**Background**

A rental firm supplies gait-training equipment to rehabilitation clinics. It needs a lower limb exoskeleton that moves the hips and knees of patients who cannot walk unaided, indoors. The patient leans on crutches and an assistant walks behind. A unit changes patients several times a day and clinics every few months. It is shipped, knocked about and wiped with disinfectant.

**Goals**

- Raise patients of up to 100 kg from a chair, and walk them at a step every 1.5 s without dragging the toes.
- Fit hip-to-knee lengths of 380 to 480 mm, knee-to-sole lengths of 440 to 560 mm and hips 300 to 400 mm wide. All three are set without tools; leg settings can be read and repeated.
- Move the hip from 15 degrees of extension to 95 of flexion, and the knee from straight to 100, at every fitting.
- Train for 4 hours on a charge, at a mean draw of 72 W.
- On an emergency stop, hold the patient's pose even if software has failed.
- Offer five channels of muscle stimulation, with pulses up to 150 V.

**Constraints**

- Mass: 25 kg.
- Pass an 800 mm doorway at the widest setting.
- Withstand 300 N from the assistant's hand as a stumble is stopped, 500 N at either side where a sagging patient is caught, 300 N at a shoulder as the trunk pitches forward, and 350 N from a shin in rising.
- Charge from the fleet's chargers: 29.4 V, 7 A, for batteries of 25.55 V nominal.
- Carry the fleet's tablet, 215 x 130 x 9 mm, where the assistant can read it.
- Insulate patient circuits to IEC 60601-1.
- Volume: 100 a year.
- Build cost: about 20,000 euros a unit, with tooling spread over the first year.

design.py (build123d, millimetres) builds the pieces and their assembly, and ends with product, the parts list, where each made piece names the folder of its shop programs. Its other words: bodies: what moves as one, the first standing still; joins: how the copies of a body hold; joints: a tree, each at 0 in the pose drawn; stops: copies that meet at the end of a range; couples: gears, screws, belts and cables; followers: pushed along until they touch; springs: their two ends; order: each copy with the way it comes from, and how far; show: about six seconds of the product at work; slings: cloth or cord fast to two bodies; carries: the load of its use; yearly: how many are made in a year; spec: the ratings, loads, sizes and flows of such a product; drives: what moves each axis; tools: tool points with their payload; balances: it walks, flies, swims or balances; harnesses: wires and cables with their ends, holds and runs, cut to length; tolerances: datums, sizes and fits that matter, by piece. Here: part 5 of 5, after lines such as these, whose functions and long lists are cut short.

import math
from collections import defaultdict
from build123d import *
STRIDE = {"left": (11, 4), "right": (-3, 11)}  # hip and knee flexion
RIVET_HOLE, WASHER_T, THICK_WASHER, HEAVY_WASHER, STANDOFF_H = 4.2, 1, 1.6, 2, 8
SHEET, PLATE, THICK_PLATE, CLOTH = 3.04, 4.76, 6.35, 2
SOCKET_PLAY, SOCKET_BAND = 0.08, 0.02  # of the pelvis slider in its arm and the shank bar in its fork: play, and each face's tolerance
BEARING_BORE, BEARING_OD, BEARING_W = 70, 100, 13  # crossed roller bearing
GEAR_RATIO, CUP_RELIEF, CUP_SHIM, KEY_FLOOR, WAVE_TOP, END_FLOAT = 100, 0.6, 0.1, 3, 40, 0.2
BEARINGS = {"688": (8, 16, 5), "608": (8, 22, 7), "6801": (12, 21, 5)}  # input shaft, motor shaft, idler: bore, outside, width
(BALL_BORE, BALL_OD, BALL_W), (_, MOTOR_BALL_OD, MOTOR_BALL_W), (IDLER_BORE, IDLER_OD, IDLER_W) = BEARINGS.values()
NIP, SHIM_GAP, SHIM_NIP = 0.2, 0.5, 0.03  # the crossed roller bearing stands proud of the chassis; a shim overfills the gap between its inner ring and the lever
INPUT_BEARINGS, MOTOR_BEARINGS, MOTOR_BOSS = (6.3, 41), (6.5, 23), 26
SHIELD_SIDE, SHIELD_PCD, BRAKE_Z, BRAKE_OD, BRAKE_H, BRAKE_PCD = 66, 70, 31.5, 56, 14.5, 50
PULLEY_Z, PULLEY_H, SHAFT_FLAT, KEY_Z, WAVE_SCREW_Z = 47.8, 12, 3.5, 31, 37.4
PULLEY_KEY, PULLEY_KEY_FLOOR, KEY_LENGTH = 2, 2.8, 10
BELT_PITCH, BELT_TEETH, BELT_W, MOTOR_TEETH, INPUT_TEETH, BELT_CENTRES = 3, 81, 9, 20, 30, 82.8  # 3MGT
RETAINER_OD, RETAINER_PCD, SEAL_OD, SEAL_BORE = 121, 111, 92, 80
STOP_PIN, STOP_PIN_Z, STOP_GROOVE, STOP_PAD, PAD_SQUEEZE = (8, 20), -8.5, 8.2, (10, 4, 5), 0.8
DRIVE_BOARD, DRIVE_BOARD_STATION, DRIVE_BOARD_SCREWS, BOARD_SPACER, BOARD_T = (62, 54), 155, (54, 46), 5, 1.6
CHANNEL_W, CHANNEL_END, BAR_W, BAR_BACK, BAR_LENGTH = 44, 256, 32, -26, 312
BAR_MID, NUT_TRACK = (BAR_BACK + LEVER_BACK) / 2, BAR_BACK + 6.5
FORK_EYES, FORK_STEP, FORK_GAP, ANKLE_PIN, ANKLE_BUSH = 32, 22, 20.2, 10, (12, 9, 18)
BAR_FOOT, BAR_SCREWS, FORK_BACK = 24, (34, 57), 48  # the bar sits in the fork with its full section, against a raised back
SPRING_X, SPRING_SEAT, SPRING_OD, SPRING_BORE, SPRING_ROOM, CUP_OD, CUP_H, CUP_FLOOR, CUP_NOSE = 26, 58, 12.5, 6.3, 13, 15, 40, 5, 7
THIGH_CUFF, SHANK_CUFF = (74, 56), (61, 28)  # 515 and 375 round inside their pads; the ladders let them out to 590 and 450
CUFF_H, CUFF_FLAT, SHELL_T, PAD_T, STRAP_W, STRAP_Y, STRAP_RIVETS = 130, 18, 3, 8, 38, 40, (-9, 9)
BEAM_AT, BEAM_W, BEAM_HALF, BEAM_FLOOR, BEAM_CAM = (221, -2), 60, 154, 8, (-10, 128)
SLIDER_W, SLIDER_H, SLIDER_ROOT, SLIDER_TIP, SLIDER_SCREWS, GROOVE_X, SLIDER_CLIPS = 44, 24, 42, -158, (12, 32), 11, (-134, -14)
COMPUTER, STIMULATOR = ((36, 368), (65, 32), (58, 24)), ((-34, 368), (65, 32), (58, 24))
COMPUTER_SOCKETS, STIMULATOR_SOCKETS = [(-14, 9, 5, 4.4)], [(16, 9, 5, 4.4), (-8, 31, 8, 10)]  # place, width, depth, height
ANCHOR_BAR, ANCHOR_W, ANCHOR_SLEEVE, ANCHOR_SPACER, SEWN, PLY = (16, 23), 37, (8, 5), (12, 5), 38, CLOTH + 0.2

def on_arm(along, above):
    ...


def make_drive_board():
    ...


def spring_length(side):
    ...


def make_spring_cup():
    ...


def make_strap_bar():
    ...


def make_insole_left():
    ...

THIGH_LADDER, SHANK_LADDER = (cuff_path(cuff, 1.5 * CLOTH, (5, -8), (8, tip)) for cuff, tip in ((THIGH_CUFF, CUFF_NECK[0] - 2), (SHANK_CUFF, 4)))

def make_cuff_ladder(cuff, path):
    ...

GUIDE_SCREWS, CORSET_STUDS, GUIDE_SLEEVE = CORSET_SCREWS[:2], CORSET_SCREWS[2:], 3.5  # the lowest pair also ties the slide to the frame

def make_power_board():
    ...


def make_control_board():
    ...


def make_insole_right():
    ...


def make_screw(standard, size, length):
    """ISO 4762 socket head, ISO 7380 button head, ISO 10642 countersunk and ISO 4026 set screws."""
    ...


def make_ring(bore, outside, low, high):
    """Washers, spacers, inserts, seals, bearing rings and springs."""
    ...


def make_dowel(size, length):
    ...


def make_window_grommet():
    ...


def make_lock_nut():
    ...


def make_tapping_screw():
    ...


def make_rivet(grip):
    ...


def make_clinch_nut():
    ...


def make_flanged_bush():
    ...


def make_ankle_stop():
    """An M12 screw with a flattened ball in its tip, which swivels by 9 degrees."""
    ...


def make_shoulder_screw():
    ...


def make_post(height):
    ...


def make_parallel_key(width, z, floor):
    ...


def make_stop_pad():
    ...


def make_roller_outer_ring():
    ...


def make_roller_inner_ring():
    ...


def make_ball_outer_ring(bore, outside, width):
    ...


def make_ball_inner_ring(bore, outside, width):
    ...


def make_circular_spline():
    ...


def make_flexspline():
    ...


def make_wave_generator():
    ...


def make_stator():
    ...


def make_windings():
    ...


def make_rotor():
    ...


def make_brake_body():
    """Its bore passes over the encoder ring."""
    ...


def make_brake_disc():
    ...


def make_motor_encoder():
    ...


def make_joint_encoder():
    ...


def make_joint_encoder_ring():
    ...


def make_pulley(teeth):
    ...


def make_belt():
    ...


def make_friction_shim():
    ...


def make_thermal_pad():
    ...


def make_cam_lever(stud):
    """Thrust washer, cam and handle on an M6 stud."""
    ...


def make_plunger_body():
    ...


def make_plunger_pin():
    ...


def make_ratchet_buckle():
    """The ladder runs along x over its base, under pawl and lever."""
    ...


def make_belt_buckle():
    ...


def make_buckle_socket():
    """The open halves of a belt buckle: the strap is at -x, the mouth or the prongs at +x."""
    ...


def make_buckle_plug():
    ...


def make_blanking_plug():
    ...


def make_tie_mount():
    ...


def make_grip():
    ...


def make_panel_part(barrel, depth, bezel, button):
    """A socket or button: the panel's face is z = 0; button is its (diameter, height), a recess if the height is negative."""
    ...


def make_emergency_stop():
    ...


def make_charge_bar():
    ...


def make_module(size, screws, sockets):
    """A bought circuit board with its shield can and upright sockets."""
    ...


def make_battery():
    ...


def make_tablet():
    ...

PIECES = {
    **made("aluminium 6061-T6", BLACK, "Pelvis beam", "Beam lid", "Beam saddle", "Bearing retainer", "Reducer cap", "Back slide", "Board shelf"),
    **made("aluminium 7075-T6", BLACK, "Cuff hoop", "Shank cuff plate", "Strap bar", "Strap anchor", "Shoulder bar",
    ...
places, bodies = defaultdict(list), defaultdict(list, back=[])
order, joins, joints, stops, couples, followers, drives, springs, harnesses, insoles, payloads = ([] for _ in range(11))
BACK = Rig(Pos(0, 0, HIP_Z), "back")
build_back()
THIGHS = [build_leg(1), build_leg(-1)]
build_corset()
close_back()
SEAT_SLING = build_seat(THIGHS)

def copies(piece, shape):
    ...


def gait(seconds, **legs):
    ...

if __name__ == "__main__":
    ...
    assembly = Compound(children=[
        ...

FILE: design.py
        *copies("Insole left", make_insole_left()),  # Insole left
        *copies("Insole right", make_insole_right()),  # Insole right
        *copies("Drive board", make_drive_board()),  # Drive board
        *copies("Power board", make_power_board()),  # Power board
        *copies("Control board", make_control_board()),  # Control board
        *copies("Circular spline", make_circular_spline()),  # Circular spline
        *copies("Flexspline", make_flexspline()),  # Flexspline
        *copies("Wave generator", make_wave_generator()),  # Wave generator
        *copies("Stator", make_stator()),  # Stator
        *copies("Windings", make_windings()),  # Windings
        *copies("Rotor", make_rotor()),  # Rotor
        *copies("Roller outer ring", make_roller_outer_ring()),  # Roller outer ring
        *copies("Roller inner ring", make_roller_inner_ring()),  # Roller inner ring
        *copies("Ball outer ring 688", make_ball_outer_ring(*BEARINGS["688"])),  # Ball outer ring 688
        *copies("Ball inner ring 688", make_ball_inner_ring(*BEARINGS["688"])),  # Ball inner ring 688
        *copies("Ball outer ring 608", make_ball_outer_ring(*BEARINGS["608"])),  # Ball outer ring 608
        *copies("Ball inner ring 608", make_ball_inner_ring(*BEARINGS["608"])),  # Ball inner ring 608
        *copies("Ball outer ring 6801", make_ball_outer_ring(*BEARINGS["6801"])),  # Ball outer ring 6801
        *copies("Ball inner ring 6801", make_ball_inner_ring(*BEARINGS["6801"])),  # Ball inner ring 6801
        *copies("Brake body", make_brake_body()),  # Brake body
        *copies("Brake disc", make_brake_disc()),  # Brake disc
        *copies("Motor encoder", make_motor_encoder()),  # Motor encoder
        *copies("Motor encoder ring", make_ring(BALL_BORE + 0.04, 20, BRAKE_Z + BRAKE_H - 1, PULLEY_Z)),  # Motor encoder ring
        *copies("Joint encoder", make_joint_encoder()),  # Joint encoder
        *copies("Joint encoder ring", make_joint_encoder_ring()),  # Joint encoder ring
        *copies("Output seal", make_ring(SEAL_BORE, SEAL_OD, -3, -0.5)),  # Output seal
        *copies("Window grommet", make_window_grommet()),  # Window grommet
        *copies("Stop pad", make_stop_pad()),  # Stop pad
        *copies("Stop pin", make_dowel(*STOP_PIN)),  # Stop pin
        *copies("Peel shim", make_ring(BEARING_BORE + 0.1, SEAL_BORE, -SHIM_GAP - SHIM_NIP, 0)),  # Peel shim
        *copies("Friction shim", make_friction_shim()),  # Friction shim
        *copies("Thrust shim", make_ring(8.05, 13, WAVE_TOP, INPUT_BEARINGS[1] - END_FLOAT)),  # Thrust shim
        *copies("Thermal pad", make_thermal_pad()),  # Thermal pad
        *copies("Parallel key", make_parallel_key(4, KEY_Z, KEY_FLOOR)),  # Parallel key
        *copies("Pulley key", make_parallel_key(PULLEY_KEY, PULLEY_Z + PULLEY_H / 2, PULLEY_KEY_FLOOR)),  # Pulley key
        *copies("Motor pulley", make_pulley(MOTOR_TEETH)),  # Motor pulley
        *copies("Input pulley", make_pulley(INPUT_TEETH)),  # Input pulley
        *copies("Belt", make_belt()),  # Belt
        *copies("Cam lever 14", make_cam_lever(14)),  # Cam lever 14
        *copies("Cam lever 20", make_cam_lever(20)),  # Cam lever 20
        *copies("Cam lever 22", make_cam_lever(22)),  # Cam lever 22
        *copies("Cam lever 32", make_cam_lever(32)),  # Cam lever 32
        *copies("Plunger body", make_plunger_body()),  # Plunger body
        *copies("Plunger pin", make_plunger_pin()),  # Plunger pin
        *copies("Tilt pivot", make_shoulder_screw()),  # Tilt pivot
        *copies("Ankle bush", make_flanged_bush()),  # Ankle bush
        *copies("Ankle pin", make_dowel(ANKLE_PIN, FORK_EYES)),  # Ankle pin
        *copies("Ankle stop", make_ankle_stop()),  # Ankle stop
        *copies("Spring cup", make_spring_cup()),  # Spring cup
        *copies("Strap bar", make_strap_bar()),  # Strap bar
        *copies("Rear ankle spring left", make_ring(SPRING_BORE, SPRING_OD, 0, spring_length("left"))),  # Rear ankle spring left
        *copies("Rear ankle spring right", make_ring(SPRING_BORE, SPRING_OD, 0, spring_length("right"))),  # Rear ankle spring right
        *copies("Post 30", make_post(30)),  # Post 30
        *copies("Post 50", make_post(50)),  # Post 50
        *copies("Board spacer", make_ring(3.2, 6, 0, BOARD_SPACER)),  # Board spacer
        *copies("Ratchet buckle", make_ratchet_buckle()),  # Ratchet buckle
        *copies("Thigh ladder", make_cuff_ladder(THIGH_CUFF, THIGH_LADDER)),  # Thigh ladder
        *copies("Shank ladder", make_cuff_ladder(SHANK_CUFF, SHANK_LADDER)),  # Shank ladder
        *copies("Belt buckle", make_belt_buckle()),  # Belt buckle
        *copies("Buckle socket", make_buckle_socket()),  # Buckle socket
        *copies("Buckle plug", make_buckle_plug()),  # Buckle plug
        *copies("Anchor sleeve", make_ring(5.2, ANCHOR_SLEEVE[0], 0, ANCHOR_SLEEVE[1])),  # Anchor sleeve

        *copies("Anchor spacer", make_ring(5.3, ANCHOR_SPACER[0], 0, ANCHOR_SPACER[1])),  # Anchor spacer
        *copies("Bar spacer", make_ring(4.2, 8, 0, CLOTH)),  # Bar spacer
        *copies("Heavy washer M5", make_ring(5.3, 15, 0, HEAVY_WASHER)),  # Heavy washer M5
        *copies("Blanking plug", make_blanking_plug()),  # Blanking plug
        *copies("Tie mount", make_tie_mount()),  # Tie mount
        *copies("Grip", make_grip()),  # Grip
        *copies("Battery", make_battery()),  # Battery
        *copies("Computer", make_module(*COMPUTER[1:], COMPUTER_SOCKETS)),  # Computer
        *copies("Stimulator", make_module(*STIMULATOR[1:], STIMULATOR_SOCKETS)),  # Stimulator
        *copies("Tablet", make_tablet()),  # Tablet
        *copies("Socket green", make_panel_part(14, 16, 20, (9, -8))),  # Socket green
        *copies("Socket yellow", make_panel_part(14, 16, 20, (9, -8))),  # Socket yellow
        *copies("Socket white", make_panel_part(14, 16, 20, (9, -8))),  # Socket white
        *copies("Socket grey", make_panel_part(14, 16, 20, (9, -8))),  # Socket grey
        *copies("Socket blue", make_panel_part(14, 16, 20, (9, -8))),  # Socket blue
        *copies("Power button", make_panel_part(16, 22, 18, (12, 4))),  # Power button
        *copies("Stop button", make_panel_part(16, 22, 18, (12, 4))),  # Stop button
        *copies("Emergency stop", make_emergency_stop()),  # Emergency stop
        *copies("Charge socket", make_panel_part(16, 14, 19, (13, -6))),  # Charge socket
        *copies("Charge bar", make_charge_bar()),  # Charge bar
        *copies("Panel nut M14", make_ring(14, 18, 0, 3)),  # Panel nut M14
        *copies("Panel nut M16", make_ring(16, 20, 0, 3)),  # Panel nut M16
        *copies("Tapping screw", make_tapping_screw()),  # Tapping screw
        *copies("Washer M4", make_ring(4.3, 12, 0, WASHER_T)),  # Washer M4
        *copies("Washer M5", make_ring(5.3, 15, 0, WASHER_T)),  # Washer M5
        *copies("Guide sleeve", make_ring(4.2, 6, 0, GUIDE_SLEEVE)),  # Guide sleeve
        *copies("Lock nut", make_lock_nut()),  # Lock nut
        *copies("Rivet", make_rivet(SHELL_T + CLOTH)),  # Rivet
        *copies("Strap rivet", make_rivet(SHELL_T + CLOTH + WASHER_T)),  # Strap rivet
        *copies("Washer M6", make_ring(6.4, 12, 0, THICK_WASHER)),  # Washer M6
        *copies("Clinch nut", make_clinch_nut()),  # Clinch nut
        *copies("Clinch standoff", make_ring(3, 4.2, 0, STANDOFF_H)),  # Clinch standoff
        *copies("Insert M3", make_ring(3, 4, -4, 0)),  # Insert M3
        *copies("Insert M4", make_ring(4, 5, -6, 0)),  # Insert M4
        *copies("Dowel 6x12", make_dowel(6, 12)),  # Dowel 6x12
        *copies("Dowel 6x16", make_dowel(6, 16)),  # Dowel 6x16
        *copies("Dowel 8x55", make_dowel(8, 55)),  # Dowel 8x55
        *copies("Button screw M3x8", make_screw("ISO7380", 3, 8)),  # Button screw M3x8
        *copies("Button screw M3x20", make_screw("ISO7380", 3, 20)),  # Button screw M3x20
        *copies("Button screw M4x8", make_screw("ISO7380", 4, 8)),  # Button screw M4x8
        *copies("Button screw M4x10", make_screw("ISO7380", 4, 10)),  # Button screw M4x10
        *copies("Button screw M4x12", make_screw("ISO7380", 4, 12)),  # Button screw M4x12
        *copies("Button screw M4x16", make_screw("ISO7380", 4, 16)),  # Button screw M4x16
        *copies("Button screw M4x40", make_screw("ISO7380", 4, 40)),  # Button screw M4x40
        *copies("Button screw M5x10", make_screw("ISO7380", 5, 10)),  # Button screw M5x10
        *copies("Button screw M5x20", make_screw("ISO7380", 5, 20)),  # Button screw M5x20
        *copies("Button screw M5x16", make_screw("ISO7380", 5, 16)),  # Button screw M5x16
        *copies("Button screw M5x25", make_screw("ISO7380", 5, 25)),  # Button screw M5x25
        *copies("Button screw M6x16", make_screw("ISO7380", 6, 16)),  # Button screw M6x16
        *copies("Button screw M6x20", make_screw("ISO7380", 6, 20)),  # Button screw M6x20
        *copies("Button screw M8x16", make_screw("ISO7380", 8, 16)),  # Button screw M8x16
        *copies("Cap screw M3x8", make_screw("ISO4762", 3, 8)),  # Cap screw M3x8
        *copies("Cap screw M3x10", make_screw("ISO4762", 3, 10)),  # Cap screw M3x10
        *copies("Cap screw M4x16", make_screw("ISO4762", 4, 16)),  # Cap screw M4x16
        *copies("Cap screw M4x20", make_screw("ISO4762", 4, 20)),  # Cap screw M4x20
        *copies("Cap screw M8x30", make_screw("ISO4762", 8, 30)),  # Cap screw M8x30
        *copies("Set screw M4x4", make_screw("ISO4026", 4, 4)),  # Set screw M4x4
        *copies("Set screw M4x6", make_screw("ISO4026", 4, 6)),  # Set screw M4x6
        *copies("Set screw M12x10", make_screw("ISO4026", 12, 10)),  # Set screw M12x10
        *copies("Sunk screw M3x8", make_screw("ISO10642", 3, 8)),  # Sunk screw M3x8
        *copies("Sunk screw M3x10", make_screw("ISO10642", 3, 10)),  # Sunk screw M3x10
        *copies("Sunk screw M3x12", make_screw("ISO10642", 3, 12)),  # Sunk screw M3x12
        *copies("Sunk screw M3x18", make_screw("ISO10642", 3, 18)),  # Sunk screw M3x18
        *copies("Sunk screw M4x12", make_screw("ISO10642", 4, 12)),  # Sunk screw M4x12
        *copies("Sunk screw M4x14", make_screw("ISO10642", 4, 14)),  # Sunk screw M4x14
        *copies("Sunk screw M4x10", make_screw("ISO10642", 4, 10)),  # Sunk screw M4x10
        *copies("Sunk screw M5x14", make_screw("ISO10642", 5, 14)),  # Sunk screw M5x14
        *copies("Sunk screw M6x16", make_screw("ISO10642", 6, 16)),  # Sunk screw M6x16
        *copies("Sunk screw M6x20", make_screw("ISO10642", 6, 20)),  # Sunk screw M6x20
    ])

def socket_tolerances(side, hand):
    """Slider and shank bar pass their moments through the walls of their sockets, so these faces are held close and masked in anodising."""
    root, foot, play = sum(SLIDER_SCREWS) / 2, sum(BAR_SCREWS) / 2, SOCKET_PLAY / 2

    def sides(out):
        return [(0, way * (SLIDER_H / 2 + out)) for way in (-1, 1)] + [(way * (SLIDER_W / 2 + out), 0) for way in (-1, 1)]

    faces = {"Pelvis slider": [(x, y, root) for x, y in sides(0)], "Pelvis arm": [(*on_arm(BEAM_AT[0] + x, BEAM_AT[1] + y), root) for x, y in sides(play)],
             "Shank bar": [(way * BAR_W / 2, foot, BAR_MID) for way in (-1, 1)], "Ankle fork": [(way * (BAR_W / 2 + play), foot, 0) for way in (-1, 1)]}
    return {f"{piece} {side}": {"features": [{"at": [hand * x, y, z], "place": SOCKET_BAND} for x, y, z in spots]} for piece, spots in faces.items()}


product = {
    "name": "Lower limb rehabilitation exoskeleton",
    "yearly": 100,
    "pieces": PIECES,
    "bodies": bodies,
    "joins": joins,
    "joints": joints,
    "stops": stops,
    "couples": couples,
    "followers": followers,
    "drives": drives,
    "springs": springs,
    "slings": [SEAT_SLING],
    # Rails. VBAT: two packs in parallel, 25.55 V, each fused; charged at 29.4 V and 7 A through an ideal diode and a 10 A fuse.
    #   +24V_L and +24V_R: from VBAT through a 15 A fuse and a 16 A relay each; 1.2 A walking, 14 A for two seconds of rising, which is also the limit that a leg's two drives share.
    #     A motor's 24 A at peak torque flow in its phases, at low speed. Leg and thigh harnesses bear the fuse's current without end. Each brake has a 1 A fuse.
    #   ON: from VBAT through a 2 A fuse and the power button. +5V: from ON, 3 A on the power board and 1 A on each drive board. +12V for the gates, from ON, and +3V3: local regulators.
    # Each motor, brake, motor encoder and joint encoder has its own lead to J3, J4, J5 and J6 of the drive board beside it.
    # The emergency stop has two channels to J7 of the power board. One takes RUN away, which opens each brake's coil circuit and shuts the gate drivers off,
    #   whatever the controllers do. The other drops both relays and the precharge.
    # Arming: PRECHARGE fills each leg's capacitors through 100 ohm; ARM closes the relays once RAIL_L and RAIL_R are within 1 V of LEVEL.
    #   A rail that stays up with its relay off shows a welded contact, and bars arming.
    # The stop button, charge bar, computer and stimulator have leads to the control board, which commands the drives over CAN.
    "harnesses": harnesses,
    "order": order,
    "tolerances": socket_tolerances("left", 1) | socket_tolerances("right", -1),
    "balances": True,  # it walks; the patient's crutches and the assistant's hands keep it upright
    "tools": payloads,
    "carries": [{"on": insoles, "newtons": 1000}],  # a patient of 100 kg
    "show": [
        gait(0.8, left=(8, 18, -10), right=(22, 62, -10)),
        gait(0.7, left=(-12, 6, -14), right=(20, 6, 8)),
        gait(0.8, left=(22, 62, -10), right=(8, 18, -10)),
        gait(0.7, left=(20, 6, 8), right=(-12, 6, -14)),
        gait(1.2, left=(8, 18, -10), right=(48, 76, -5)),
        gait(0.9, left=(8, 18, -10), right=(8, 18, -10)),
        gait(1.0, left=(48, 76, -5), right=(8, 18, -10)),
        gait(1.0, **{side: (hip, knee, hip - knee) for side, (hip, knee) in STRIDE.items()}),
    ],
    "spec": {"grams": 25000, "volts": 25.55, "watts": 72, "run_hours": 4,
             "loads": [{"on": "Handle tube-1", "newtons": 300, "way": [1, 0, 0]},  # the assistant stops a stumble
                       {"on": "Strap anchor-3", "newtons": 500, "way": [1, 0, 0]},  # the patient sags into the seat strap
                       {"on": "Shoulder bar-1", "newtons": 300, "way": [-1, 0, 0]},  # the trunk pitches forward
                       {"on": "Shank cuff plate-1", "newtons": 350, "way": [-1, 0, 0]}]},  # the shin, as the patient rises
}
